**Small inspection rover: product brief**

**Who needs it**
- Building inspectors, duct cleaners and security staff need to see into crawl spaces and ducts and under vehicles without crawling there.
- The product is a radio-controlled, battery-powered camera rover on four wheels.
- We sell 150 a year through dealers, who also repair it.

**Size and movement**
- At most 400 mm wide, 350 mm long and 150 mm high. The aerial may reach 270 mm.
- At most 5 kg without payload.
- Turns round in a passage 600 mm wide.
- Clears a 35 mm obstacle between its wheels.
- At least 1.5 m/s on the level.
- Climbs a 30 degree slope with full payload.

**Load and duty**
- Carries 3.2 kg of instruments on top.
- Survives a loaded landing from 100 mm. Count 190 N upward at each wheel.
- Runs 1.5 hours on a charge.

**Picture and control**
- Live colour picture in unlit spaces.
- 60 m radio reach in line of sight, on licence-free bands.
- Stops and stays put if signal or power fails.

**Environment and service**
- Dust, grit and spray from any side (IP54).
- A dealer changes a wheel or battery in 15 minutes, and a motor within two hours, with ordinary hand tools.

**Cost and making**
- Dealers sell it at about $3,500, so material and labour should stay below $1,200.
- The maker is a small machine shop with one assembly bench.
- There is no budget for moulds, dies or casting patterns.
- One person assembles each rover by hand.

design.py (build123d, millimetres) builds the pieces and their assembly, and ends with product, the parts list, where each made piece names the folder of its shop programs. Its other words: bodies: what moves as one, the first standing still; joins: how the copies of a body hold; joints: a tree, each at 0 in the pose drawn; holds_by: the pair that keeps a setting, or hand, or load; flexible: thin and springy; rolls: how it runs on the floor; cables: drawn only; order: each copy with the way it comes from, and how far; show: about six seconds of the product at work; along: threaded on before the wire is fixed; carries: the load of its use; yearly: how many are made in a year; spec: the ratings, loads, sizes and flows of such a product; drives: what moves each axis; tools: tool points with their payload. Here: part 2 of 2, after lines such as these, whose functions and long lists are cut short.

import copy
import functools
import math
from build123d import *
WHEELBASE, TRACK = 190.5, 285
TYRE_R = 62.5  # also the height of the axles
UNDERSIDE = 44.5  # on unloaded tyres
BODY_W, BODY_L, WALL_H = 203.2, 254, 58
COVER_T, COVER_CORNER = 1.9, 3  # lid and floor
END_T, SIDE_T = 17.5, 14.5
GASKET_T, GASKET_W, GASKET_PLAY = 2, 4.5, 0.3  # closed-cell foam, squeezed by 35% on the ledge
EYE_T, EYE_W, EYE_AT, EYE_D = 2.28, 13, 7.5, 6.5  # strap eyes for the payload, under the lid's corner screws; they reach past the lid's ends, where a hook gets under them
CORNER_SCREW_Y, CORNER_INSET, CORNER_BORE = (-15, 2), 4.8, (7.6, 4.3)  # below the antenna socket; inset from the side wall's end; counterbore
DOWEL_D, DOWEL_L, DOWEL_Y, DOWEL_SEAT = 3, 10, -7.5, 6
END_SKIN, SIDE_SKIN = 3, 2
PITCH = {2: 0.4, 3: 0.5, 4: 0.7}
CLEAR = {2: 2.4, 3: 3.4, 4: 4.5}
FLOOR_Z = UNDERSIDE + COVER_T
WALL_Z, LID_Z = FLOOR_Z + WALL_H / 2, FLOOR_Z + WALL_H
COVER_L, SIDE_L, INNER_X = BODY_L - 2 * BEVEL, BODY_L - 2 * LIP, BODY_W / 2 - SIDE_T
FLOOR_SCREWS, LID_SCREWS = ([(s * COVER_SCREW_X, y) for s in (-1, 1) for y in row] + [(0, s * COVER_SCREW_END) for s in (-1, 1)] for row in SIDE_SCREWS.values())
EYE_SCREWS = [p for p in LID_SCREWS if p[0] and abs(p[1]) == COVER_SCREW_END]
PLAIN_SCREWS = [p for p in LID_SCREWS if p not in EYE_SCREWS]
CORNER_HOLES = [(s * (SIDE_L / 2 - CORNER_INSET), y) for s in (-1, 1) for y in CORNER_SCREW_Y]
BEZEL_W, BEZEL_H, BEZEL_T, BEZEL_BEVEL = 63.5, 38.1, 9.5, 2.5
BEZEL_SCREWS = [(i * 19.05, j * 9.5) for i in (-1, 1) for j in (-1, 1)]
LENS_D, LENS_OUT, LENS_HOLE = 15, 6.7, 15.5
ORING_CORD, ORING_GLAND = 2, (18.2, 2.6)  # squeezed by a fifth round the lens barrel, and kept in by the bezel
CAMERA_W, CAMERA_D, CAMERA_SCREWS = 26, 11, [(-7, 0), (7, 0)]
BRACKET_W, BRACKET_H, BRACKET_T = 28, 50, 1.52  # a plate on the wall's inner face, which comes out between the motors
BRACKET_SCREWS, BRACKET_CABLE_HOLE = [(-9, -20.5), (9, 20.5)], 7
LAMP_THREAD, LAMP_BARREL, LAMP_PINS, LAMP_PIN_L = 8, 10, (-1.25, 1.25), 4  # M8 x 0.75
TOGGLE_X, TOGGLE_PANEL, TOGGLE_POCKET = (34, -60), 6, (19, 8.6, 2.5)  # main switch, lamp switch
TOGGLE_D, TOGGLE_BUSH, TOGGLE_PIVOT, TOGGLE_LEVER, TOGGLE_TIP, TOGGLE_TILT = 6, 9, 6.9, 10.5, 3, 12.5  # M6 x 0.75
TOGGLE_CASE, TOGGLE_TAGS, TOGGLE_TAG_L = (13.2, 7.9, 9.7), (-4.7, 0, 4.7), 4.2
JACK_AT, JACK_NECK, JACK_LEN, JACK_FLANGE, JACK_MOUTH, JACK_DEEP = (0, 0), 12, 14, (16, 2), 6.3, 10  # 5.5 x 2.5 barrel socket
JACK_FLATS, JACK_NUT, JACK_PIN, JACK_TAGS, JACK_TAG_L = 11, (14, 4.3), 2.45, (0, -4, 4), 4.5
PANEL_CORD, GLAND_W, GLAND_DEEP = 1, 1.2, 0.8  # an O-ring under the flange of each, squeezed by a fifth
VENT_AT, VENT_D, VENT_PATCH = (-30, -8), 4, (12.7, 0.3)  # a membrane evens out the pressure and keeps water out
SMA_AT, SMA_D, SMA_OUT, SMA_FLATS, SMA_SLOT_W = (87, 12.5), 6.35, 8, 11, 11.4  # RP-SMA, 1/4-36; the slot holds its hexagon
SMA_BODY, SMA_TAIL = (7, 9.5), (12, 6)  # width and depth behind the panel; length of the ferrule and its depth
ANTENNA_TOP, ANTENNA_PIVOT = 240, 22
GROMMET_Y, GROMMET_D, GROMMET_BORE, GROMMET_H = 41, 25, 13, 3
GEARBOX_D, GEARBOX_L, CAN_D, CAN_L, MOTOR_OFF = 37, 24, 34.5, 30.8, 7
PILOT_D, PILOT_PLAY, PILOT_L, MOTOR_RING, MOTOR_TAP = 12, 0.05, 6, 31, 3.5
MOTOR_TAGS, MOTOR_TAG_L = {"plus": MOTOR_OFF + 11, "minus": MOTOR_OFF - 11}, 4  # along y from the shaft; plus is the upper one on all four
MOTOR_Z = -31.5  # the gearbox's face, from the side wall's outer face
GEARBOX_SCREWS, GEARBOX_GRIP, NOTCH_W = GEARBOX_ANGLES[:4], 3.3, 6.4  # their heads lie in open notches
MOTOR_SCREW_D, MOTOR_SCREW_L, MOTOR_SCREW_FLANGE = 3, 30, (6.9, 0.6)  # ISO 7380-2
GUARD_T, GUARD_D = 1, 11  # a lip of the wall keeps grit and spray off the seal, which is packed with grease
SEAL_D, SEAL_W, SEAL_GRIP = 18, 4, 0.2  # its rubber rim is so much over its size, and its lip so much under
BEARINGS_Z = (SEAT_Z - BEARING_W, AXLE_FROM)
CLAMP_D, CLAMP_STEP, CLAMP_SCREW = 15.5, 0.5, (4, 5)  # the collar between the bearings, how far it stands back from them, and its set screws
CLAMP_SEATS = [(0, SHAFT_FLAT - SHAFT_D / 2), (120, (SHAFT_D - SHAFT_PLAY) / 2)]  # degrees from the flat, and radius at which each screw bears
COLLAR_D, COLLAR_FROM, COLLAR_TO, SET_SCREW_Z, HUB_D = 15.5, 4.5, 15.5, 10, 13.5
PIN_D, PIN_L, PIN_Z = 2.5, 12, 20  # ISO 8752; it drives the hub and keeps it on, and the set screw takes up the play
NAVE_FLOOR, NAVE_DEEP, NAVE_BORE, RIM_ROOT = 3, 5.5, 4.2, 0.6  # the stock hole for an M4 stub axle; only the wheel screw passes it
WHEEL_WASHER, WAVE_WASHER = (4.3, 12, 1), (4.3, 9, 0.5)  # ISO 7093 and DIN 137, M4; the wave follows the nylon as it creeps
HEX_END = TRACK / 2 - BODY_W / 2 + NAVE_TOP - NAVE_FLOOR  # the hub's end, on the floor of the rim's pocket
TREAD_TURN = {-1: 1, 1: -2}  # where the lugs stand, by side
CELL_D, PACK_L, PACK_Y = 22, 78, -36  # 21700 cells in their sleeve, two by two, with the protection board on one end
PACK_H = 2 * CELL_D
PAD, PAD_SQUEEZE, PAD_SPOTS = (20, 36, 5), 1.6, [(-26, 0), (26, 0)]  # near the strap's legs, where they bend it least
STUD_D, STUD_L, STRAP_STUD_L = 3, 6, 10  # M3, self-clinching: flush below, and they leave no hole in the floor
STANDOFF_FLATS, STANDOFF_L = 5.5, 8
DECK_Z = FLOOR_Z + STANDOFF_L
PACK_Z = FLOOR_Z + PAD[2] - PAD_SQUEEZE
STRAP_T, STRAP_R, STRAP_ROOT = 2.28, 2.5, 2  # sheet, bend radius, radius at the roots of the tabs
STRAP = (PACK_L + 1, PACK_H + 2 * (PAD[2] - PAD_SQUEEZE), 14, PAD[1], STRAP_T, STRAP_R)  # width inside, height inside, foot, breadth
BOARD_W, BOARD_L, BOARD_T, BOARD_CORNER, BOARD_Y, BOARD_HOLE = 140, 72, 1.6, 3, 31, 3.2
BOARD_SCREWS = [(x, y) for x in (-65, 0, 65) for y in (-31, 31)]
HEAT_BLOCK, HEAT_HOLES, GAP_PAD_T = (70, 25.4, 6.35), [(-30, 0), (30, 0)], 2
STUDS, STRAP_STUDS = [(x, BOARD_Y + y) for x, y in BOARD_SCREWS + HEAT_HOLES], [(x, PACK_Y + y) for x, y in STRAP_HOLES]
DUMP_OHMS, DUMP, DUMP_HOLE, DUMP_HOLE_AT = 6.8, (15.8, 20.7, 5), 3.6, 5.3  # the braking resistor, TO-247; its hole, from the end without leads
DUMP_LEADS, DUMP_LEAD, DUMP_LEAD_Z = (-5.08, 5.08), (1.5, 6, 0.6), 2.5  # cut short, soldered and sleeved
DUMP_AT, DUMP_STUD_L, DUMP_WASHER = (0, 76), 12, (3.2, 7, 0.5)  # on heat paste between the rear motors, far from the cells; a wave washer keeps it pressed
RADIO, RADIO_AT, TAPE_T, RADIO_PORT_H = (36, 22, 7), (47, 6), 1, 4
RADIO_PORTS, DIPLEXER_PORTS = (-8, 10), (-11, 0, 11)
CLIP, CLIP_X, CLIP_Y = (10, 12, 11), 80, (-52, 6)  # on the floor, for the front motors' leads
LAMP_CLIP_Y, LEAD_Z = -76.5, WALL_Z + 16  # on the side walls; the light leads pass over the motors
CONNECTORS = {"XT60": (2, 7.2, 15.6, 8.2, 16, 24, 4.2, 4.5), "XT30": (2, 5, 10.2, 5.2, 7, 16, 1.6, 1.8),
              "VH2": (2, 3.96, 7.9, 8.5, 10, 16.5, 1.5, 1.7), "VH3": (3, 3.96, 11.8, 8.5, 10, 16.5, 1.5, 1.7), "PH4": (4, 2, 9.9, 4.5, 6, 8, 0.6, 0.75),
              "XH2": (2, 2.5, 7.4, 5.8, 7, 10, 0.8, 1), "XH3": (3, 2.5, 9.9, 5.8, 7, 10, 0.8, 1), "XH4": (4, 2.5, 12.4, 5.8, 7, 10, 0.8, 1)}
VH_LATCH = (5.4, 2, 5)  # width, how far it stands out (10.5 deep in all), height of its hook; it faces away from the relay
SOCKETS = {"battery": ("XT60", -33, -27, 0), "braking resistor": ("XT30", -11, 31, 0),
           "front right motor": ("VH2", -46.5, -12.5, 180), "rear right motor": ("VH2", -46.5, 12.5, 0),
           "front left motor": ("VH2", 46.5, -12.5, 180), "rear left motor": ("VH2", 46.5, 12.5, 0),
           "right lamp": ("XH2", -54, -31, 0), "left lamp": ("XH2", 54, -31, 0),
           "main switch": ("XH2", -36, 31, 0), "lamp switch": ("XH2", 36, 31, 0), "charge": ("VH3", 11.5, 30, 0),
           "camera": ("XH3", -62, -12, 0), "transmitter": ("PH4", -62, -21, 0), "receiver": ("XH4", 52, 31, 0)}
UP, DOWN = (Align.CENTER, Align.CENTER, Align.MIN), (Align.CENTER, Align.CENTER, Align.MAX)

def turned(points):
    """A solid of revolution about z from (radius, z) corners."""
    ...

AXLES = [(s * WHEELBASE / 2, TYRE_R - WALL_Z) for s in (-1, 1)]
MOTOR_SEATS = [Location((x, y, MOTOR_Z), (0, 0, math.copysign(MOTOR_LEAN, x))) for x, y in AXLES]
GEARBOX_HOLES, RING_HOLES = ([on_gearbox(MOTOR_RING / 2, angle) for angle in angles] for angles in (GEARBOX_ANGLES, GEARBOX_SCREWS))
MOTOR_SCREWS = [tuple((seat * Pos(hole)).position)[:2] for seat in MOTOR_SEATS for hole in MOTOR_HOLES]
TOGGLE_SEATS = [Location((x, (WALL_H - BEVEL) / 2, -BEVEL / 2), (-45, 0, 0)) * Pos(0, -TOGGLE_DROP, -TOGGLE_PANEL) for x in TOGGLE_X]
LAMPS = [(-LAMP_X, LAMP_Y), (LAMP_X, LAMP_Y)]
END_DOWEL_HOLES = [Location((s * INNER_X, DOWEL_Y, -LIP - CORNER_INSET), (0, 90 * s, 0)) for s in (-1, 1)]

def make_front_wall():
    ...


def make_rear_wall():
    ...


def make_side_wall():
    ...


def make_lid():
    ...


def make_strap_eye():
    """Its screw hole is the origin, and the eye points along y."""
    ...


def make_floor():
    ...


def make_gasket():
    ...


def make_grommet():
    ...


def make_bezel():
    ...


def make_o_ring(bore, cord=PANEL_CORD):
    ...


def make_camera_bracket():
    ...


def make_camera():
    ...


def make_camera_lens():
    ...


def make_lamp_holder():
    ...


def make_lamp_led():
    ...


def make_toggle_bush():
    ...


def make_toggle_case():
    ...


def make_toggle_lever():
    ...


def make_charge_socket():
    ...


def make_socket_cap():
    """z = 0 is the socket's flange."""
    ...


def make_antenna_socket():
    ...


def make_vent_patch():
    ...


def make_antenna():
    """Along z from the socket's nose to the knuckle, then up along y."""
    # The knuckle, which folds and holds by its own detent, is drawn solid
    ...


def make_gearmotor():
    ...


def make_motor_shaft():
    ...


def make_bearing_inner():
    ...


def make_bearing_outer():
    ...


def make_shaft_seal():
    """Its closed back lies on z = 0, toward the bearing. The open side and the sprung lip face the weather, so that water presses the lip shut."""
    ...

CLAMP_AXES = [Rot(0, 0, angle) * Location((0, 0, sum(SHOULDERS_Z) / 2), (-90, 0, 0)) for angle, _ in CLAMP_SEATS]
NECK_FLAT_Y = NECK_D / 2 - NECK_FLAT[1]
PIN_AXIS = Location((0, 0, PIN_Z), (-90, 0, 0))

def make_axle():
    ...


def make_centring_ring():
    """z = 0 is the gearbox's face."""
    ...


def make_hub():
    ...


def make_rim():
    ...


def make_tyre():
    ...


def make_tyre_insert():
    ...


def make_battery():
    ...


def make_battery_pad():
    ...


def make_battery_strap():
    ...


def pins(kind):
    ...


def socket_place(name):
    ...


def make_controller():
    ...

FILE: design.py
def keyed(long, deep):
    """Outline of a connector; two cut corners let it mate one way only."""
    with BuildSketch(mode=Mode.PRIVATE) as outline:
        Rectangle(long, deep)
        chamfer(outline.vertices().group_by(Axis.X)[0], deep / 5)
    return outline.sketch


def make_socket(kind):
    _, _, long, deep, high, _, pin, _ = CONNECTORS[kind]
    with BuildPart() as socket:
        extrude(keyed(long, deep), amount=high)
        extrude(Pos(0, 0, 2) * keyed(long - 1.6, deep - 1.6), amount=high, mode=Mode.SUBTRACT)
        with Locations(pins(kind)):
            Cylinder(pin / 2, BOARD_T + 1.5, align=DOWN)
    return socket.part


def make_plug(kind):
    _, _, long, deep, high, mated, _, _ = CONNECTORS[kind]
    with BuildPart() as plug:
        extrude(Pos(0, 0, 2) * keyed(long - 1.7, deep - 1.7), amount=high - 2)
        extrude(Pos(0, 0, high) * keyed(long, deep), amount=mated - high)  # grip
        if kind.startswith("VH"):
            wide, out, hook = VH_LATCH
            with BuildSketch(Plane.YZ), Locations((deep / 2, 0)):
                Polygon((0, high + 1), (out / 2, high + 1), (out / 2, hook), (out, hook), (out, mated), (out / 2, mated), (out / 2, high + 3), (0, high + 3), align=None)
            extrude(amount=wide / 2, both=True)
    return plug.part


def make_heat_block():
    with BuildPart() as block:
        Box(*HEAT_BLOCK, align=UP)
        with Locations(HEAT_HOLES):
            Hole(CLEAR[3] / 2)
    return block.part


def make_gap_pad():
    with BuildPart() as pad:
        Box(*HEAT_BLOCK[:2], GAP_PAD_T, align=UP)
    return pad.part


def make_braking_resistor():
    """Its hole is the origin, and its leads point along y."""
    with BuildPart() as resistor:
        with Locations((0, DUMP[1] / 2 - DUMP_HOLE_AT)):
            Box(*DUMP, align=UP)
        chamfer(resistor.edges().group_by(Axis.Z)[-1], 0.4)
        Hole(DUMP_HOLE / 2)
        with Locations([(x, DUMP[1] - DUMP_HOLE_AT + DUMP_LEAD[1] / 2, DUMP_LEAD_Z) for x in DUMP_LEADS]):
            Box(*DUMP_LEAD)
    return resistor.part


def make_cable_clip():
    wide, long, high = CLIP
    with BuildPart() as clip:
        Box(wide, long, 1.2, align=UP)
        with BuildSketch(Plane.XZ):
            Polygon((2.3, 1), (2.3, high - 1), (1.5, high), (0.6, high), (0.6, high - 0.8), (1.3, high - 1.4), (1.3, 1), align=None)
            mirror(about=Plane.YZ)
        extrude(amount=long / 3, both=True)
    return clip.part


def make_radio_tape():
    with BuildPart() as tape:
        Box(*RADIO[:2], TAPE_T, align=UP)
    return tape.part


def make_radio(ports, ribs=0):
    with BuildPart() as radio:
        with BuildSketch():
            RectangleRounded(*RADIO[:2], 1.5)
        extrude(amount=RADIO[2])
        if ribs:
            with Locations((0, -RADIO[1] / 4, RADIO[2])), GridLocations(3, 0, ribs, 1):
                Box(1.5, RADIO[1] / 2 - 2, 2, align=UP)
        with Locations([(x, RADIO[1] / 4, RADIO[2]) for x in ports]):
            Box(6, 5, RADIO_PORT_H, align=UP)  # plugs of its leads
    return radio.part


# ---- Standard fasteners

def screw(d, long, head, key, deep):
    """head: (radius, z) from the shank to the rim of the top face; key: across the hexagon socket."""
    with BuildPart(mode=Mode.PRIVATE) as part:
        add(turned([(0, -long), (0.38 * d, -long), (d / 2, 0.12 * d - long), *head, (0, head[-1][1])]))
        with BuildSketch(Plane.XY.offset(head[-1][1])):
            RegularPolygon(key / 2, 6, major_radius=False)
        extrude(amount=-deep, mode=Mode.SUBTRACT)
    return part.part


def make_button_screw(d, long):
    r, high, key = 0.95 * d, 0.55 * d, {3: 2, 4: 2.5}[d]
    with BuildPart() as part:
        add(screw(d, long, [(d / 2, 0), (r, 0), (r, high)], key, 0.35 * d))
        with BuildSketch(Plane.XZ):
            with BuildLine():
                dome = RadiusArc((r, 0.1 * d), (0.42 * d, high), -d)
                Polyline(dome @ 1, (r + 1, high), (r + 1, 0.1 * d), dome @ 0)
            make_face()
        revolve(axis=Axis.Z, mode=Mode.SUBTRACT)
    return part.part


def make_flanged_screw(d, long):
    with BuildPart() as part:
        add(make_button_screw(d, long))
        Cylinder(MOTOR_SCREW_FLANGE[0] / 2, MOTOR_SCREW_FLANGE[1], align=UP)
    return part.part


def make_cap_screw(d, long):
    r, key = {2: (1.9, 1.5), 4: (3.5, 3)}[d]
    return screw(d, long, [(d / 2, 0), (r, 0), (r, 0.9 * d), (r - 0.1 * d, d)], key, 0.55 * d)


def make_countersunk_screw(d, long):
    return screw(d, long, [(d / 2, -0.62 * d), (1.12 * d, 0)], 2.5, 0.45 * d)


def make_set_screw(d, long):
    return screw(d, long, [(d / 2, 0)], d / 2, d / 2)


def make_nut(d, flats, high=2):
    with BuildPart() as nut:
        with BuildSketch():
            RegularPolygon(flats / 2, 6, major_radius=False)
            Circle(d / 2, mode=Mode.SUBTRACT)
        extrude(amount=high)
    return nut.part


def make_lock_nut():
    """ISO 10511, M3."""
    with BuildPart() as nut:
        add(make_nut(STUD_D, 5.5, 2.4))
        Cylinder(2.6, 4, align=UP)  # collar round the nylon ring
        fillet(nut.edges().sort_by(Axis.Z)[-1], 0.5)
        Hole(STUD_D / 2)
    return nut.part


def make_standoff():
    with BuildPart() as standoff:
        Cylinder(0.59 * STANDOFF_FLATS, STANDOFF_L, align=UP)
        chamfer(standoff.edges().filter_by(GeomType.CIRCLE), 0.08 * STANDOFF_FLATS)  # turned ends, which cut the hexagon's corners
        with BuildSketch():
            RegularPolygon(STANDOFF_FLATS / 2, 6, major_radius=False, rotation=30)
        extrude(amount=STANDOFF_L, mode=Mode.INTERSECT)
        Hole(STUD_D / 2)
    return standoff.part


def make_washer(bore, outside, thick):
    with BuildPart() as washer:
        Cylinder(outside / 2, thick, align=UP)
        Hole(bore / 2)
    return washer.part


def make_dowel():
    with BuildPart() as dowel:
        Cylinder(DOWEL_D / 2, DOWEL_L, align=UP)
        chamfer(dowel.edges().filter_by(GeomType.CIRCLE), 0.3)
    return dowel.part


def make_spring_pin():
    wall = PIN_D / 5
    with BuildPart() as pin:
        Cylinder(PIN_D / 2, PIN_L)
        chamfer(pin.edges().filter_by(GeomType.CIRCLE), wall / 2)
        Hole(PIN_D / 2 - wall)
        with Locations((PIN_D / 2, 0)):
            Box(PIN_D, 0.3, PIN_L, mode=Mode.SUBTRACT)  # its slot lies in the line of the drive
    return pin.part


def make_stud(long):
    with BuildPart() as stud:
        Cylinder(STUD_D / 2, long, align=UP)  # its head, which sinks into the sheet, is left off
        chamfer(stud.edges().sort_by(Axis.Z)[-1], 0.12 * STUD_D)
    return stud.part


# ---- Where things stand

FLIP = Rot(180, 0, 0)
FRONT = Plane((0, -BODY_L / 2, WALL_Z), x_dir=(1, 0, 0), z_dir=(0, -1, 0)).location
REAR = Plane((0, BODY_L / 2, WALL_Z), x_dir=(-1, 0, 0), z_dir=(0, 1, 0)).location
SIDES = {s: Plane((s * BODY_W / 2, 0, WALL_Z), x_dir=(0, s, 0), z_dir=(s, 0, 0)).location for s in (-1, 1)}
WHEELS = {"front right": (-1, -1), "rear right": (-1, 1), "front left": (1, -1), "rear left": (1, 1)}  # signs of x and y
MOTORS = [SIDES[s] * MOTOR_SEATS[s * e > 0] for s, e in WHEELS.values()]
HUBS = [SIDES[s] * Pos(AXLES[s * e > 0]) for s, e in WHEELS.values()]
TYRES = [Pos(s * TRACK / 2, e * WHEELBASE / 2, TYRE_R) * Rot(TREAD_TURN[s], -90, 0) for s, e in WHEELS.values()]
TOGGLES = [REAR * seat for seat in TOGGLE_SEATS]
CAMERA = FRONT * Pos(0, 0, -END_T)
BOARD = Pos(0, BOARD_Y, DECK_Z)
STRAP_TOP = Pos(0, PACK_Y, FLOOR_Z + STRAP[1] + STRAP_T) * FLIP
RADIOS = {name: SIDES[s] * Pos(s * e * RADIO_AT[0], RADIO_AT[1], -SIDE_SKIN) * Rot(0, 180, 0)
          for name, s, e in (("Video transmitter", -1, -1), ("Diplexer", -1, 1), ("Receiver", 1, 1))}  # signs of x and y
BEARINGS = [hub * Pos(0, 0, z) for hub in HUBS for z in BEARINGS_Z]
SMA = REAR * Pos(*SMA_AT, -END_SKIN)
JACK = REAR * Pos(JACK_AT)
EYES = [Pos(x, y, LID_Z + COVER_T) * Rot(0, 0, 90 - math.copysign(90, y)) for x, y in EYE_SCREWS]
RESISTOR = Pos(*DUMP_AT, FLOOR_Z)
FLOOR_CLIPS = [Pos(s * CLIP_X, y, FLOOR_Z) for s in (-1, 1) for y in CLIP_Y]
WALL_CLIPS = [Location((s * INNER_X, LAMP_CLIP_Y, LEAD_Z), (0, -90 * s, 0)) for s in (-1, 1)]


def sockets(kind):
    return [BOARD * socket_place(name) for name in SOCKETS if SOCKETS[name][0] == kind]


def each(places, piece, shift=Location()):
    return [place * shift * piece for place in places]


def spots(place, points, z, turn=Location()):
    return [place * Pos(x, y, z) * turn for x, y in points]


if __name__ == "__main__":
    here, m3x8, in_gland = Location(), make_button_screw(3, 8), Pos(0, 0, GLAND_DEEP / 2)
    assembly = Compound(children=[
        FRONT * make_front_wall(),  # Front wall-1
        REAR * make_rear_wall(),  # Rear wall-1
        *each(SIDES.values(), make_side_wall()),  # Side wall
        *each([end * hole for end in (FRONT, REAR) for hole in END_DOWEL_HOLES], make_dowel(), Pos(0, 0, -DOWEL_SEAT)),  # Dowel
        *each([p for side in SIDES.values() for p in spots(side, CORNER_HOLES, -CORNER_BORE[1])], make_cap_screw(4, 20)),  # Corner screw
        Pos(0, 0, UNDERSIDE) * make_floor(),  # Floor-1
        Pos(0, 0, LID_Z) * make_lid(),  # Lid-1
        *each([Pos(0, 0, FLOOR_Z), Pos(0, 0, LID_Z - GASKET_T)], make_gasket()),  # Gasket
        *each(spots(here, FLOOR_SCREWS, UNDERSIDE, FLIP), m3x8),  # Floor screw
        *each(spots(here, PLAIN_SCREWS, LID_Z + COVER_T), m3x8),  # Lid screw
        *each(EYES, make_strap_eye()),  # Strap eye
        *each(EYES, make_button_screw(3, 10), Pos(0, 0, EYE_T)),  # Eye screw
        Pos(0, GROMMET_Y, LID_Z) * make_grommet(),  # Grommet-1
        FRONT * make_bezel(),  # Bezel-1
        FRONT * Pos(0, 0, -ORING_GLAND[1] / 2) * make_o_ring(LENS_D, ORING_CORD),  # Lens O-ring-1
        *each(spots(FRONT, BEZEL_SCREWS, BEZEL_T - 0.32), make_countersunk_screw(4, 16)),  # Bezel screw
        CAMERA * make_camera(),  # Camera-1
        CAMERA * make_camera_lens(),  # Camera lens-1
        CAMERA * Pos(0, 0, -BRACKET_T) * make_camera_bracket(),  # Camera bracket-1
        *each(spots(CAMERA, CAMERA_SCREWS, -BRACKET_T, FLIP), make_cap_screw(2, 5)),  # Camera screw
        *each(spots(FRONT, BRACKET_SCREWS, -END_T - BRACKET_T, FLIP), make_button_screw(3, 6)),  # Bracket screw
        *each(spots(FRONT, LAMPS, 0), make_lamp_holder()),  # Lamp holder
        *each(spots(FRONT, LAMPS, 0), make_lamp_led()),  # Lamp LED
        *each(spots(FRONT, LAMPS, 0, FLIP), make_o_ring(LAMP_THREAD), in_gland),  # Lamp O-ring
        *each(spots(FRONT, LAMPS, -END_SKIN, FLIP), make_nut(LAMP_THREAD, 10)),  # Lamp nut
        *each(TOGGLES, make_toggle_bush()),  # Toggle bush
        *each(TOGGLES, make_toggle_case()),  # Toggle case
        *each(TOGGLES, make_toggle_lever()),  # Toggle lever
        *each([*TOGGLES, SMA], make_o_ring(TOGGLE_D), in_gland),  # Bush O-ring
        *each(TOGGLES, make_nut(TOGGLE_D, 8), Pos(0, 0, TOGGLE_PANEL)),  # Toggle nut
        JACK * make_charge_socket(),  # Charge socket-1
        JACK * FLIP * in_gland * make_o_ring(JACK_NECK),  # Charge socket O-ring-1
        JACK * Pos(0, 0, -END_SKIN) * FLIP * make_nut(JACK_NECK, *JACK_NUT),  # Charge socket nut-1
        JACK * Pos(0, 0, JACK_FLANGE[1]) * make_socket_cap(),  # Charge socket cap-1
        SMA * make_antenna_socket(),  # Antenna socket-1
        SMA * Pos(0, 0, END_SKIN) * make_nut(SMA_D, 8),  # Antenna socket nut-1
        SMA * Pos(0, 0, END_SKIN + SMA_OUT) * make_antenna(),  # Antenna-1
        REAR * Pos(*VENT_AT, -END_SKIN) * make_vent_patch(),  # Vent patch-1
        *each(MOTORS, make_gearmotor()),  # Gearmotor
        *each(HUBS, make_motor_shaft(), Pos(0, 0, MOTOR_Z)),  # Motor shaft
        *each([p for motor in MOTORS for p in spots(motor, RING_HOLES, GEARBOX_GRIP)], make_button_screw(3, 6)),  # Gearbox screw
        *each([p for side in SIDES.values() for p in spots(side, MOTOR_SCREWS, 0, FLIP)], make_o_ring(MOTOR_SCREW_D), in_gland),  # Motor screw O-ring
        *each([p for side in SIDES.values() for p in spots(side, MOTOR_SCREWS, 0)], make_flanged_screw(MOTOR_SCREW_D, MOTOR_SCREW_L)),  # Motor screw
        *each(BEARINGS, make_bearing_outer()),  # Bearing outer ring
        *each(BEARINGS, make_bearing_inner()),  # Bearing inner ring

        *each(HUBS, make_shaft_seal(), Pos(0, 0, -GUARD_T - SEAL_W)),  # Shaft seal
        *each(HUBS, make_axle()),  # Axle
        *each([hub * axis * Pos(0, 0, r + CLAMP_SCREW[1]) for hub in HUBS for axis, (_, r) in zip(CLAMP_AXES, CLAMP_SEATS)], make_set_screw(*CLAMP_SCREW)),  # Axle set screw
        *each(MOTORS, make_centring_ring()),  # Centring ring
        *each(HUBS, make_hub()),  # Hub
        *each(HUBS, make_spring_pin(), PIN_AXIS),  # Hub pin
        *each(HUBS, make_set_screw(4, 4), Location((0, NECK_FLAT_Y + 4, SET_SCREW_Z), (-90, 0, 0))),  # Hub set screw
        *each(HUBS, make_rim(), Pos(0, 0, (TRACK - BODY_W) / 2)),  # Rim
        *each(TYRES, make_tyre()),  # Tyre
        *each(TYRES, make_tyre_insert()),  # Tyre insert
        *each(HUBS, make_washer(*WHEEL_WASHER), Pos(0, 0, HEX_END + NAVE_FLOOR)),  # Wheel washer
        *each(HUBS, make_washer(*WAVE_WASHER), Pos(0, 0, HEX_END + NAVE_FLOOR + WHEEL_WASHER[2])),  # Wave washer
        *each(HUBS, make_button_screw(4, 12), Pos(0, 0, HEX_END + NAVE_FLOOR + WHEEL_WASHER[2] + WAVE_WASHER[2])),  # Wheel screw
        *each(spots(here, STUDS, UNDERSIDE), make_stud(STUD_L)),  # Stud
        *each(spots(here, STRAP_STUDS, UNDERSIDE), make_stud(STRAP_STUD_L)),  # Strap stud
        *each(spots(BOARD, BOARD_SCREWS, -STANDOFF_L), make_standoff()),  # Standoff
        Pos(0, PACK_Y, PACK_Z) * make_battery(),  # Battery-1
        *each([p for z in (FLOOR_Z, PACK_Z + PACK_H) for p in spots(Pos(0, PACK_Y), PAD_SPOTS, z)], make_battery_pad()),  # Battery pad
        STRAP_TOP * make_battery_strap(),  # Battery strap-1
        *each(spots(here, STRAP_STUDS, FLOOR_Z + STRAP_T), make_lock_nut()),  # Strap nut
        Pos(0, BOARD_Y, FLOOR_Z) * make_heat_block(),  # Heat block-1
        Pos(0, BOARD_Y, FLOOR_Z + HEAT_BLOCK[2]) * make_gap_pad(),  # Gap pad-1
        Pos(*DUMP_AT, UNDERSIDE) * make_stud(DUMP_STUD_L),  # Resistor stud-1
        RESISTOR * make_braking_resistor(),  # Braking resistor-1
        RESISTOR * Pos(0, 0, DUMP[2]) * make_washer(*DUMP_WASHER),  # Resistor washer-1
        RESISTOR * Pos(0, 0, DUMP[2] + DUMP_WASHER[2]) * make_nut(STUD_D, 5.5, 2.4),  # Resistor nut-1
        BOARD * make_controller(),  # Controller-1
        *each(spots(BOARD, BOARD_SCREWS, BOARD_T), make_button_screw(3, 5)),  # Controller screw
        *each(sockets("XT60"), make_socket("XT60")),  # Battery socket
        *each(sockets("XT60"), make_plug("XT60")),  # Battery plug
        *each(sockets("VH2"), make_socket("VH2")),  # Motor socket
        *each(sockets("VH2"), make_plug("VH2")),  # Motor plug
        *each(sockets("XH2"), make_socket("XH2")),  # Two-way socket
        *each(sockets("XH2"), make_plug("XH2")),  # Two-way plug
        *each(sockets("XH3"), make_socket("XH3")),  # Video socket
        *each(sockets("XH3"), make_plug("XH3")),  # Video plug
        *each(sockets("PH4"), make_socket("PH4")),  # Transmitter socket
        *each(sockets("PH4"), make_plug("PH4")),  # Transmitter plug
        *each(sockets("VH3"), make_socket("VH3")),  # Charge lead socket
        *each(sockets("VH3"), make_plug("VH3")),  # Charge lead plug
        *each(sockets("XT30"), make_socket("XT30")),  # Resistor socket
        *each(sockets("XT30"), make_plug("XT30")),  # Resistor plug
        *each(sockets("XH4"), make_socket("XH4")),  # Receiver socket
        *each(sockets("XH4"), make_plug("XH4")),  # Receiver plug
        *each(FLOOR_CLIPS + WALL_CLIPS, make_cable_clip()),  # Cable clip
        *each(RADIOS.values(), make_radio_tape()),  # Radio tape
        RADIOS["Video transmitter"] * Pos(0, 0, TAPE_T) * make_radio(RADIO_PORTS, ribs=11),  # Video transmitter-1
        RADIOS["Diplexer"] * Pos(0, 0, TAPE_T) * make_radio(DIPLEXER_PORTS),  # Diplexer-1
        RADIOS["Receiver"] * Pos(0, 0, TAPE_T) * make_radio(RADIO_PORTS),  # Receiver-1
    ])


# ---- Product

def at(place, x=0, y=0, z=0):
    return tuple((place * Pos(x, y, z)).position)


def pin(name, k=None):
    """Where a wire enters its plug; without k, the middle of the plug."""
    kind = SOCKETS[name][0]
    return at(BOARD * socket_place(name), 0 if k is None else pins(kind)[k][0], 0, CONNECTORS[kind][5])


def above(point, z):
    return (*point[:2], z)


def lead(d, colour, *corners):
    """A cable along straight runs, bent round each corner at three and a half diameters."""
    points = [Vector(c) for c in corners]
    ways = [(b - a).normalized() for a, b in zip(points, points[1:])]
    through = [(points[0], ways[0])]
    for corner, a, b in zip(points[1:], ways, ways[1:]):
        back = 3.5 * d * math.tan(math.radians(a.get_angle(b)) / 2)
        through += [(corner - a * back, a), (corner + b * back, b)]
    through.append((points[-1], ways[-1]))
    return {"d": d, "finish": f"{colour} plastic", "through": [["chassis", [round(v, 2) for v in p], [round(v, 3) for v in w]] for p, w in through]}


def ports(name, places):
    """Where the leads leave a radio unit, from front to rear."""
    return sorted((at(RADIOS[name], x, RADIO[1] / 4, TAPE_T + RADIO[2] + RADIO_PORT_H) for x in places), key=lambda p: p[1])


def harness():
    cables, low, high = [], FLOOR_Z + 5.5, WALL_Z + 5  # the front motors' leads run low along the walls; all drop into their plugs from above
    for (name, (s, e)), motor in zip(WHEELS.items(), MOTORS):
        for k, (pole, colour) in enumerate((("plus", "red"), ("minus", "black"))):  # on every motor, red joins the plus tag to pin 1
            tag, plug = at(motor, 0, MOTOR_TAGS[pole], -GEARBOX_L - CAN_L - MOTOR_TAG_L), pin(f"{name} motor", k)
            if e < 0:
                inner = abs(plug[0]) < abs(pin(f"{name} motor")[0])  # its lead passes over the other
                z, y, over = low + 3 * (1 - k), BOARD_Y - 4 + 3 * k, high + 3 * inner
                way = [(tag[0], -66, tag[2]), (s * CLIP_X, -66, z), (s * CLIP_X, y, z), (s * CLIP_X, y, over), above(plug, over)]
            else:
                over = high + 3 + 3 * k
                way = [above(tag, over), (tag[0], 70, over), above(plug, over)]
            cables.append(lead(2, colour, tag, *way, plug))
    for k, colour in enumerate(("black", "red")):
        plug = pin("battery", k)
        cables.append(lead(3, colour, (plug[0], PACK_Y + CELL_D - 4, LEAD_Z), above(plug, LEAD_Z), plug))
        for name, (x, y) in zip(("right lamp", "left lamp"), LAMPS):
            tag, plug, s = at(FRONT, x + LAMP_PINS[k], y, -LAMP_BARREL - LAMP_PIN_L), pin(name, k), math.copysign(1, x)
            side, front, back = s * (INNER_X - 3.5) + LAMP_PINS[k], -89 - s * LAMP_PINS[k], -12 + s * LAMP_PINS[k]  # round the battery strap
            way = [(tag[0], -99), (tag[0], front), (side, front), (side, back), (plug[0], back), plug]
            cables.append(lead(1.4, colour, tag, (tag[0], -107, tag[2]), *[above(p, LEAD_Z) for p in way], plug))
        for name, toggle in zip(("main switch", "lamp switch"), TOGGLES):
            tag, plug = at(toggle, TOGGLE_TAGS[2 - k], 0, -TOGGLE_CASE[2] - TOGGLE_TAG_L), pin(name, k)
            cables.append(lead(1.4, "yellow", tag, (tag[0], 97, LEAD_Z), above(plug, LEAD_Z), plug))
        tag, plug = at(JACK, 0, JACK_TAGS[2 - 2 * k], -JACK_LEN - JACK_TAG_L), pin("charge", 2 * k)
        over = high + 7 - 3 * k
        cables.append(lead(1.6, colour, tag, (tag[0], 99, tag[2]), (tag[0], 74, over), above(plug, over), plug))
        tag, plug = at(RESISTOR, DUMP_LEADS[k], DUMP[1] - DUMP_HOLE_AT + DUMP_LEAD[1], DUMP_LEAD_Z), pin("braking resistor", k)
        way = [(tag[0], tag[1] + 7.2, tag[2]), (tag[0], tag[1] + 7.2, LEAD_Z), (tag[0], 80, LEAD_Z), above(plug, LEAD_Z)]
        cables.append(lead(2, "white", tag, *way, plug))
    top, tail, plug = LID_Z - 7, at(CAMERA, z=-3), pin("camera")
    cables.append(lead(2.8, "grey", tail, (0, -90, tail[2]), (0, -80, top), (plug[0], -64, top), above(plug, top), plug))
    (supply, video), (signals, control) = ports("Video transmitter", RADIO_PORTS), ports("Receiver", RADIO_PORTS)
    plug = pin("transmitter")
    cables.append(lead(2.8, "grey", supply, (-68, *supply[1:]), above(plug, supply[2]), plug))
    for k, colour in enumerate(("black", "red", "white", "yellow")):
        port, plug = above(signals, signals[2] + 1.2 * (1.5 - k)), pin("receiver", k)
        cables.append(lead(1.1, colour, port, (72, *port[1:]), above(plug, port[2]), plug))
    upper_band, lower_band, common = ports("Diplexer", DIPLEXER_PORTS)
    tail = at(SMA, -SMA_TAIL[0], 0, -SMA_TAIL[1])
    cables.append(lead(1.8, "brown", video, (-79, *video[1:]), (-79, *upper_band[1:]), upper_band))
    cables.append(lead(1.8, "brown", control, (78, *control[1:]), (64, control[1], top), (-64, lower_band[1], top), (-78, *lower_band[1:]), lower_band))
    cables.append(lead(1.8, "brown", common, (-78, *common[1:]), (-78, 72, LEAD_Z), (-66, 96, LEAD_Z), (-66, *tail[1:]), tail))
    return cables


def names(piece, count, first=1):
    return [f"{piece}-{k}" for k in range(first, first + count)]


def put(copies, way=None, travel=30):
    step = {"put": [copies] if isinstance(copies, str) else copies}
    return step | {"from": list(way), "travel": travel} if way else step


def thread(male, d, pitch, z0, z1, x=0, y=0):
    return {"male": male, "d": d, "pitch": pitch, "from": [x, y, z0], "to": [x, y, z1]}


def made(folder, material, finish):
    return {"folder": folder, "material": material, "finish": finish}


def bought(name, material, finish, grams, *threads):
    return {"bought": name, "material": material, "finish": finish, "grams": grams} | ({"threads": list(threads)} if threads else {})


def stainless(name):
    return {"bought": name, "material": "stainless steel 304", "finish": "stainless steel"}


X_UP, Y_UP, Z_UP, X_DOWN, Y_DOWN, Z_DOWN = (1, 0, 0), (0, 1, 0), (0, 0, 1), (-1, 0, 0), (0, -1, 0), (0, 0, -1)
ANODISED = "#231d29 anodised"
GEARMOTOR = "gear motor 37 mm, suppressed, 12 V, 50:1, 270 rpm, 0.65 N m at 2.5 A, stall 2.9 N m at 10 A, 6 mm D-shaft"
WHEEL = "hobby monster truck wheel 2.8 in, 125 x 70, 12 mm hexagon, 4.2 centre hole, sold with its tyre glued on over foam"
TOGGLE = "sealed miniature toggle switch with an M6 bush, on-on, 3 A 30 V"
LAMP = "white LED lamp 3.2 V 60 mA in a sealed reflector holder M8"
CAMERA_UNIT = "low-light colour camera 26 x 26 with a sealed 15 mm lens barrel, 5 to 15 V 0.6 W"
PLUGS = {"Battery": ("XT60", "XT60 connector, 30 A", "yellow plastic", 3.5), "Motor": ("VH2", "JST VH connector, 2-way, 10 A", "white plastic", 0.8),
         "Two-way": ("XH2", "JST XH connector, 2-way, 3 A", "white plastic", 0.3), "Video": ("XH3", "JST XH connector, 3-way, 3 A", "white plastic", 0.4),
         "Transmitter": ("PH4", "JST PH connector, 4-way, 2 A", "white plastic", 0.3), "Charge lead": ("VH3", "JST VH connector, 3-way, 10 A", "white plastic", 1.1),
         "Resistor": ("XT30", "XT30 connector, 15 A", "yellow plastic", 1), "Receiver": ("XH4", "JST XH connector, 4-way, 3 A", "white plastic", 0.5)}
ALL_SOCKETS, ALL_PLUGS = ([c for name, (kind, *_) in PLUGS.items() for c in names(f"{name} {half}", len(sockets(kind)))] for half in ("socket", "plug"))
TURNING = ("Motor shaft", "Axle", "Hub", "Hub pin", "Hub set screw", "Rim", "Tyre", "Tyre insert", "Wheel washer", "Wave washer", "Wheel screw")
ALL_STUDS = names("Stud", len(STUDS)) + names("Strap stud", len(STRAP_STUDS)) + ["Resistor stud-1"]
ON_FLOOR = ["Gasket-1", *names("Battery pad", 2), *names("Cable clip", len(FLOOR_CLIPS))]
TAPES = dict(zip(RADIOS, names("Radio tape", len(RADIOS))))
SWITCHES = ("main switch", "lamp switch")
BEVEL_OUT = (0, math.sqrt(0.5), math.sqrt(0.5))


def toggle_path(*moves):
    """Moves across and along a toggle's bush; its leaning lever needs a step aside."""
    return [[-across, along * BEVEL_OUT[1], along * BEVEL_OUT[2]] for across, along in moves]


def axle_steps(n, s):
    """Gearmotor, ring, axle and bearings are put together on the bench, where the set screws can be reached, and go into the wall as one."""
    out, inward = (s, 0, 0), (-s, 0, 0)
    bearings = [put([f"Bearing outer ring-{k}", f"Bearing inner ring-{k}"], way, 45) for k, way in ((2 * n - 1, out), (2 * n, inward))]
    clamp = [put(f"Axle set screw-{k}", [round(v, 4) for v in (HUBS[n - 1] * axis).z_axis.direction]) for k, axis in enumerate(CLAMP_AXES, 2 * n - 1)]
    drive = [put([f"Gearmotor-{n}", f"Motor shaft-{n}"]), put(f"Centring ring-{n}", out), put(names("Gearbox screw", 4, 4 * n - 3), out), put(f"@axle {n}", out), *clamp]
    return [put(f"Shaft seal-{n}", inward, 40), {"group": f"axle {n}", "steps": [put(f"Axle-{n}"), *bearings]}, {"group": f"drive {n}", "steps": drive}, put(f"@drive {n}", inward, 65)]


def side_steps(s, k, *radios):
    out, inward = (s, 0, 0), (-s, 0, 0)
    return [put(f"Side wall-{k}"), *axle_steps(2 * k - 1, s), *axle_steps(2 * k, s), *[put(names(piece, 8, 8 * k - 7), out, 40) for piece in ("Motor screw O-ring", "Motor screw")],
            put([*[TAPES[name] for name in radios], f"Cable clip-{len(FLOOR_CLIPS) + k}"], inward), put([f"{name}-1" for name in radios], inward)]


def wheel_steps(n, s):
    out = (s, 0, 0)
    return [put(f"Hub-{n}", out), put([f"Hub pin-{n}", f"Hub set screw-{n}"], Z_UP, 60), put([f"Rim-{n}", f"Tyre-{n}", f"Tyre insert-{n}"], out, 80),
            put(f"Wheel washer-{n}", out), put(f"Wave washer-{n}", out), put(f"Wheel screw-{n}", out, 40)]


product = {
    "name": "Inspection rover",
    "yearly": 150,
    "pieces": {
        "Front wall": made("front_wall", "aluminium 6061-T6", ANODISED),
        "Rear wall": made("rear_wall", "aluminium 6061-T6", ANODISED),
        "Side wall": made("side_wall", "aluminium 6061-T6", ANODISED),
        "Lid": made("lid", "aluminium 5052-H32", "#e9c43c paint"),
        "Floor": made("floor", "aluminium 5052-H32", "#19181b anodised"),
        "Strap eye": made("strap_eye", "aluminium 5052-H32", ANODISED),
        "Gasket": made("gasket", "foam", "black foam"),
        "Bezel": made("bezel", "aluminium 6061-T6", "#e6bf45 anodised"),
        "Camera bracket": made("camera_bracket", "aluminium 5052-H32", "aluminium"),
        "Hub": made("hub", "aluminium 7075-T6", "#1c1c20 anodised"),
        "Axle": made("axle", "stainless steel 420", "stainless steel"),
        "Centring ring": made("centring_ring", "aluminium 6061-T6", "aluminium"),
        "Battery strap": made("battery_strap", "aluminium 5052-H32", "aluminium"),
        "Battery pad": made("battery_pad", "foam", "black foam"),
        "Heat block": made("heat_block", "aluminium 6061-T6", "aluminium"),
        "Controller": made("controller", "FR4", "green plastic"),
        "Rim": bought(WHEEL, "PA6-GF30", "#161618 plastic", 42),
        "Tyre": bought(WHEEL, "rubber NR", "black rubber", 130),
        "Tyre insert": bought(WHEEL, "foam", "grey foam", 38),
        "Gearmotor": bought(GEARMOTOR, "steel", "zinc steel", 188, *[thread(False, 3, PITCH[3], 0, -MOTOR_TAP, x, y) for x, y in GEARBOX_HOLES]),
        "Motor shaft": bought(GEARMOTOR, "steel", "steel", 6),
        "Bearing outer ring": {"bought": "BEARING 6900"},
        "Bearing inner ring": {"bought": "BEARING 6900"},
        "Shaft seal": bought("rotary shaft seal 10 x 18 x 4, nbr, with a stainless garter spring", "rubber", "black rubber", 1.4),
        "Battery": bought("lithium-ion battery pack with leads, 4 cells 21700, 14.4 V 4.5 Ah, 30 A, with protection board, balancer and thermistor", "steel and plastic", "blue plastic", 310),
        "Camera": bought(CAMERA_UNIT, "aluminium", "black paint", 17, *[thread(False, 2, PITCH[2], 0, 4.5, x, y) for x, y in CAMERA_SCREWS]),
        "Camera lens": bought(CAMERA_UNIT, "glass", "#1d1216 plastic", 0.1),
        "Video transmitter": bought("audio/video transmitter 5.8 GHz 200 mW, 7 to 24 V 2 W", "aluminium", "aluminium", 14),
        "Receiver": bought("radio control receiver 2.4 GHz with fail-safe, 5 V 0.2 W", "ABS", "black plastic", 9),
        "Diplexer": bought("diplexer 2.4 and 5.8 GHz, 1 W, 50 dB between the bands, three coaxial sockets", "aluminium", "aluminium", 12),
        "Radio tape": bought("heat-conducting double-sided tape 36 x 22 x 1", "acrylic foam", "grey plastic", 1),
        "Cable clip": bought("self-adhesive cable clip 10 x 12", "PA6", "white plastic", 0.35),
        "Gap pad": bought("thermal gap pad 70 x 25 x 2, insulating", "silicone", "#8fa6c8 plastic", 9),
        "Braking resistor": bought(f"thick-film resistor TO-247, {DUMP_OHMS} ohms, insulated back, 100 W on a heat sink", "ceramic and epoxy", "black plastic", 3.5),
        "Lamp holder": bought(LAMP, "brass", "chrome", 6, thread(True, LAMP_THREAD, 0.75, 0, -LAMP_BARREL)),
        "Lamp LED": bought(LAMP, "epoxy", "#dfe27a plastic", 0.2),
        "Lamp nut": bought("thin panel nut M8x0.75, hexagon 10, 2 thick, brass", "brass", "nickel", 0.6, thread(False, LAMP_THREAD, 0.75, 0, 2)),
        "Toggle bush": bought(TOGGLE, "brass", "nickel", 1.6, thread(True, TOGGLE_D, 0.75, 0.5, TOGGLE_BUSH)),
        "Toggle case": bought(TOGGLE, "thermoset plastic", "red plastic", 1.4),
        "Toggle lever": bought(TOGGLE, "brass", "chrome", 0.9),
        "Toggle nut": bought("thin panel nut M6x0.75, hexagon 8, 2 thick, brass", "brass", "nickel", 0.5, thread(False, TOGGLE_D, 0.75, 0, 2)),
        "Charge socket": bought("sealed charging socket for a 5.5 x 2.5 barrel plug, M12 neck, 24 V 5 A", "pa6, glass-filled", "black plastic", 2.6, thread(True, JACK_NECK, 1, -JACK_LEN, 0)),
        "Charge socket nut": bought("socket nut M12x1, hexagon 14", "brass", "nickel", 2, thread(False, JACK_NECK, 1, 0, JACK_NUT[1])),
        "Charge socket cap": bought("sealing cap for a 5.5 barrel socket, with pull tab and push-in tether", "rubber", "black rubber", 1),
        "Antenna socket": bought("sealed right-angle RP-SMA bulkhead socket on an RG178 lead", "brass", "brass", 4, thread(True, SMA_D, 0.706, 0, END_SKIN + SMA_OUT)),
        "Antenna socket nut": bought("SMA panel nut 1/4-36", "brass", "brass", 0.4, thread(False, SMA_D, 0.706, 0, 2)),
        "Antenna": bought("dual-band whip antenna 2.4 and 5.8 GHz, 3 and 5 dBi, RP-SMA", "TPU", "#1b1b1c plastic", 18, thread(False, SMA_D, 0.706, -5, 0)),
        "Grommet": bought("rubber grommet, blind, for a 19 mm hole, 19 x 13, 2 mm panel", "rubber", "black rubber", 2.5),
        "Vent patch": bought("self-adhesive vent, 12.7 round: a breathing membrane on a polyester carrier", "PET", "white plastic", 0.05),
        "Lens O-ring": {"bought": f"ORING {LENS_D}x{ORING_CORD}"},
        **{f"{name} O-ring": {"bought": f"ORING {bore}x{PANEL_CORD}"} for name, bore in (("Lamp", LAMP_THREAD), ("Bush", TOGGLE_D), ("Charge socket", JACK_NECK), ("Motor screw", MOTOR_SCREW_D))},
        "Stud": stainless(f"STUD M3x{STUD_L}"),
        "Strap stud": stainless(f"STUD M3x{STRAP_STUD_L}"),
        "Resistor stud": stainless(f"STUD M3x{DUMP_STUD_L}"),
        "Resistor washer": stainless("DIN137 M3"),
        "Resistor nut": stainless("ISO4032 M3"),
        "Strap nut": stainless("ISO10511 M3"),
        "Standoff": bought("hexagon standoff M3 x 8, female-female, 5.5 across flats, brass", "brass", "brass", 1.41,
                           *[thread(False, STUD_D, PITCH[STUD_D], end, STANDOFF_L / 2) for end in (0, STANDOFF_L)]),
        "Dowel": stainless(f"ISO2338 {DOWEL_D}x{DOWEL_L}"),
        "Corner screw": stainless("ISO4762 M4x20"),
        "Bezel screw": stainless("ISO10642 M4x16"),
        "Camera screw": stainless("ISO4762 M2x5"),
        "Bracket screw": stainless("ISO7380 M3x6"),
        "Gearbox screw": stainless("ISO7380 M3x6"),
        "Motor screw": bought(f"flanged button head screw M{MOTOR_SCREW_D} x {MOTOR_SCREW_L}, hexagon socket, stainless", "stainless steel 304", "stainless steel", 1.9,
                              thread(True, MOTOR_SCREW_D, PITCH[MOTOR_SCREW_D], 0, -MOTOR_SCREW_L)),
        "Axle set screw": {"bought": "ISO4026 M{}x{}".format(*CLAMP_SCREW), "finish": "blackened steel"},
        "Hub pin": bought(f"slotted spring pin ISO 8752 {PIN_D} x {PIN_L}, stainless", "stainless spring steel 301", "stainless steel", 0.28) | {"flexible": True},
        "Hub set screw": stainless("ISO4026 M4x4"),
        "Wheel screw": stainless("ISO7380 M4x12"),
        "Wheel washer": bought("large washer ISO7093 M4, 12 x 1, stainless", "stainless steel 304", "stainless steel", 0.8),
        "Wave washer": stainless("DIN137 M4"),
        "Controller screw": stainless("ISO7380 M3x5"),
        **{name: stainless("ISO7380 M3x8") for name in ("Lid screw", "Floor screw")},
        "Eye screw": stainless("ISO7380 M3x10"),
        **{f"{name} {half}": bought(f"{unit}, {half}", "PA6", finish, grams) for name, (_, unit, finish, grams) in PLUGS.items() for half in ("socket", "plug")},
    },
    "bodies": {"chassis": ["Floor-1"], **{name: [f"{piece}-{n}" for piece in TURNING] + names("Bearing inner ring", 2, 2 * n - 1) + names("Axle set screw", 2, 2 * n - 1)
                                           for n, name in enumerate(WHEELS, 1)},
               **{name: [f"Toggle lever-{n}"] for n, name in enumerate(SWITCHES, 1)}},
    # Screws and standoffs are set with medium threadlocker, which is not listed
    "joins": [
        *[[f"{end} wall-1", side, "glue"] for end in ("Front", "Rear") for side in names("Side wall", 2)],  # sealant; the screws hold the corners
        *[[dowel, f"{'Front' if k < 2 else 'Rear'} wall-1", "press"] for k, dowel in enumerate(names("Dowel", 4))],
        *[[stud, "Floor-1", "press"] for stud in ALL_STUDS],
        *[[f"Shaft seal-{n}", f"Side wall-{(n + 1) // 2}", "press"] for n in range(1, 5)],
        *[[f"Bearing inner ring-{n}", f"Axle-{(n + 1) // 2}", "press"] for n in range(1, 9)],  # the outer rings slide into H7, and are shut in between shoulder and centring ring
        *[[f"Hub pin-{n}", f"{piece}-{n}", "press"] for n in range(1, 5) for piece in ("Hub", "Axle")],
        *[[f"Tyre-{n}", f"Rim-{n}", "glue"] for n in range(1, 5)],
        *[[socket, "Controller-1", "solder"] for socket in ALL_SOCKETS],
        *[[plug, socket, "press"] for plug, socket in zip(ALL_PLUGS, ALL_SOCKETS)],  # they hold by their contacts and latches, and pull out by hand
        ["Camera lens-1", "Camera-1", "glue"],  # sealed in by the camera's maker
        ["Grommet-1", "Lid-1", "snap"], ["Charge socket cap-1", "Charge socket-1", "press"], ["Charge socket cap-1", "Rear wall-1", "snap"],
        ["Heat block-1", "Floor-1", "glue"],  # heat-conducting adhesive; two studs place it, and the board keeps it down
        ["Gap pad-1", "Heat block-1", "glue"],  # it clings by its own tack, squeezed under the board
        # Self-adhesive pieces
        *[[piece, "Floor-1", "glue"] for piece in ON_FLOOR], *[[pad, "Battery-1", "glue"] for pad in names("Battery pad", 2, 3)],
        ["Gasket-2", "Lid-1", "glue"], ["Vent patch-1", "Rear wall-1", "glue"],
        *[[f"Cable clip-{len(FLOOR_CLIPS) + k}", f"Side wall-{k}", "glue"] for k in (1, 2)],
        *[[tape, piece, "glue"] for (name, tape), k in zip(TAPES.items(), (1, 1, 2)) for piece in (f"Side wall-{k}", f"{name}-1")],
    ],
    "joints": [
        *[{"name": name, "type": "hinge", "on": "chassis", "moves": name, "at": at(hub), "axis": X_UP} for name, hub in zip(WHEELS, HUBS)],
        *[{"name": name, "type": "hinge", "on": "chassis", "moves": name, "at": at(toggle, z=TOGGLE_PIVOT), "axis": (0, -BEVEL_OUT[1], BEVEL_OUT[2]),
           "range": [0, 2 * TOGGLE_TILT], "holds_by": [f"Toggle bush-{n}", f"Toggle lever-{n}"]} for n, (name, toggle) in enumerate(zip(SWITCHES, TOGGLES), 1)],
    ],
    # The controller scales its duty to give the motors 12 V at most from a full or a flat pack: 270 rpm free, and 254 rpm (1.66 m/s) on the level
    # The peak is that of the drivers' 4.4 A limit, which needs 5.5 V at stall; the mixer tracks each winding's heat, and falls back to the rated current after 15 s at the limit
    "drives": [{"joint": name, "by": [f"Gearmotor-{n}", f"Motor shaft-{n}"], "rated": 0.65, "peak": 1.2, "speed": 1524} for n, name in enumerate(WHEELS, 1)],
    "rolls": {"along": Y_DOWN, "wheels": [[name, f"Tyre-{n}"] for n, name in enumerate(WHEELS, 1)]},
    "tools": [{"on": "Lid-1", "at": [0, 0, LID_Z + COVER_T], "payload_kg": 3.2}],  # it has no tool; the payload rides on the lid
    "carries": [{"on": ["Lid-1"], "newtons": 32}],
    # 14.4 V battery rail (12 to 16.8 V): 4.5 Ah, 2.2 A on average and 18 A with all drivers at their limit; 16 AWG silicone leads, XT60 plug, 20 A blade fuse
    #   motors: a regenerative bridge each (DRV8701, four 35 A transistors, shunt), which limits the current to 4.4 A and reports it to the mixer; an 18 AWG pair and a VH plug each
    #   stopping: neutral, a lost signal, a flat battery and a reset all leave the bridges braking; nothing holds it dead still on a slope, where it creeps
    #   a two-pole relay a side, 8 A, is held in by the main switch; without power it cuts both motors off their bridges and shorts them, so that they brake
    #   braking while the pack refuses charge (full, frozen or hot): a chopper on the board holds the rail between 17.6 and 18.3 V, above a full pack and below the
    #     suppressor's 20 V, by a 6.8 ohm resistor on the floor (18 AWG pair, XT30 plug); that takes 47 W, and the loaded 30 degree descent returns 25 W at most
    #     above 19 V, in a harder stop, the mixer shorts the motors, which then return nothing
    # 14.4 V switched rail: 1.1 A resettable fuse and main switch (24 AWG pair, XH plug); it feeds the relay coils and the rails below
    #   lamps: lamp switch, then 240 ohms and 60 mA at most to each LED; a 24 AWG pair and an XH plug each
    # 5 V, 0.1 A: linear regulator; microcontroller, and the receiver by four wires that also bring throttle and steering back
    # Video, 0.2 A: a choke filters the switched rail for the transmitter, and a linear regulator behind it gives the camera 9 V; screened three-core leads,
    #   the camera's with a 3-way XH plug and the transmitter's with a 4-way PH plug
    # Radio: receiver (2.4 GHz) and transmitter (5.8 GHz) share the one dual-band whip outside the box, through the diplexer and three RG178 leads
    # Charging: a 16.8 V 1.5 A constant-current, constant-voltage charger outside; rear socket, 22 AWG pair, 3-way VH plug, 2 A resettable fuse, and a diode across it against
    #   a reversed plug; the pack's own board ends the charge on any cell's overvoltage, or outside 0 to 45 C
    "cables": harness(),
    "order": [
        {"group": "right side", "steps": side_steps(-1, 1, "Video transmitter", "Diplexer")},
        {"group": "left side", "steps": side_steps(1, 2, "Receiver")},
        {"group": "front", "steps": [
            put("Front wall-1"), put("Dowel-1", X_DOWN), put("Dowel-2", X_UP),
            put("Lens O-ring-1", Y_DOWN), put("Bezel-1", Y_DOWN), put(names("Bezel screw", 4), Y_DOWN), put(names("Lamp O-ring", 2), Y_DOWN),
            *[put([f"Lamp holder-{n}", f"Lamp LED-{n}"], Y_DOWN) for n in (1, 2)], put(names("Lamp nut", 2), Y_UP),
            {"group": "camera", "steps": [put("Camera bracket-1"), put(["Camera-1", "Camera lens-1"], Y_DOWN), put(names("Camera screw", 2), Y_UP)]},
            put("@camera", Y_UP, 50), put(names("Bracket screw", 2), Y_UP)]},
        {"group": "rear", "steps": [
            put("Rear wall-1"), put("Dowel-3", X_UP), put("Dowel-4", X_DOWN), put(["Vent patch-1", "Bush O-ring-3"], Y_DOWN),
            {"put": names("Bush O-ring", 2), "path": toggle_path((0, -40))}, put("Charge socket O-ring-1", Y_UP),
            *[{"put": [f"Toggle {part}-{n}" for part in ("bush", "case", "lever")], "path": toggle_path((0, -TOGGLE_BUSH), (1.2, 0), (0, -40))} for n in (1, 2)],
            {"put": names("Toggle nut", 2), "path": toggle_path((0, TOGGLE_BUSH - TOGGLE_PANEL + 0.2), (-5, 25))},
            put("Charge socket-1", Y_UP), put("Charge socket nut-1", Y_DOWN), put("Antenna socket-1", Y_DOWN), put("Antenna socket nut-1", Y_UP)]},
        {"group": "floor", "steps": [
            put("Floor-1"), put(ALL_STUDS, Z_DOWN), put(names("Standoff", len(BOARD_SCREWS)), Z_UP), put("Heat block-1", Z_UP), put(["Gap pad-1", *ON_FLOOR], Z_UP),
            *[put(f"{piece}-1", Z_UP) for piece in ("Braking resistor", "Resistor washer", "Resistor nut")]]},
        put("@right side"), put("@front", X_UP, 220), put("@rear", X_UP, 220), put("@left side", X_UP, 100),
        put(names("Corner screw", 4), X_DOWN), put(names("Corner screw", 4, 5), X_UP),
        put("@floor", Z_DOWN), put(names("Floor screw", len(FLOOR_SCREWS)), Z_DOWN),
        {"group": "controller", "steps": [put("Controller-1"), put(ALL_SOCKETS, Z_UP)]},
        put("@controller", Z_UP, 70), put(names("Controller screw", len(BOARD_SCREWS)), Z_UP, 70), put("Battery-1", Z_UP, 70),
        put(names("Battery pad", 2, 3), Z_UP), put("Battery strap-1", Z_UP, 70), put(names("Strap nut", len(STRAP_STUDS)), Z_UP, 70), put(ALL_PLUGS, Z_UP, 70),
        *[step for n, (s, _) in enumerate(WHEELS.values(), 1) for step in wheel_steps(n, s)],
        {"group": "lid", "steps": [put("Lid-1"), put("Gasket-2", Z_DOWN), put("Grommet-1", Z_UP)]}, put("@lid", Z_UP),
        put(names("Lid screw", len(PLAIN_SCREWS)), Z_UP), *[put(names(piece, len(EYES)), Z_UP) for piece in ("Strap eye", "Eye screw")], put(["Antenna-1", "Charge socket cap-1"], Y_UP),
    ],
    "show": [
        {"move": {"main switch": 2 * TOGGLE_TILT}, "seconds": 0.3}, {"move": {"lamp switch": 2 * TOGGLE_TILT}, "light": True, "seconds": 0.4},
        {"move": {"roll": 400}, "seconds": 1.8}, {"move": {"roll": 480}, "seconds": 1.3, "steady": True},
        {"move": {"roll": 0}, "seconds": 2.2},
    ],
    "spec": {"grams": 4100, "size": [355, 316, ANTENNA_TOP], "volts": 14.4, "watts": 31, "run_hours": 1.5,
             "loads": [{"on": "Hub-1", "newtons": 190, "way": Z_UP, "at": at(TYRES[0])}]},  # a loaded landing from 100 mm
}
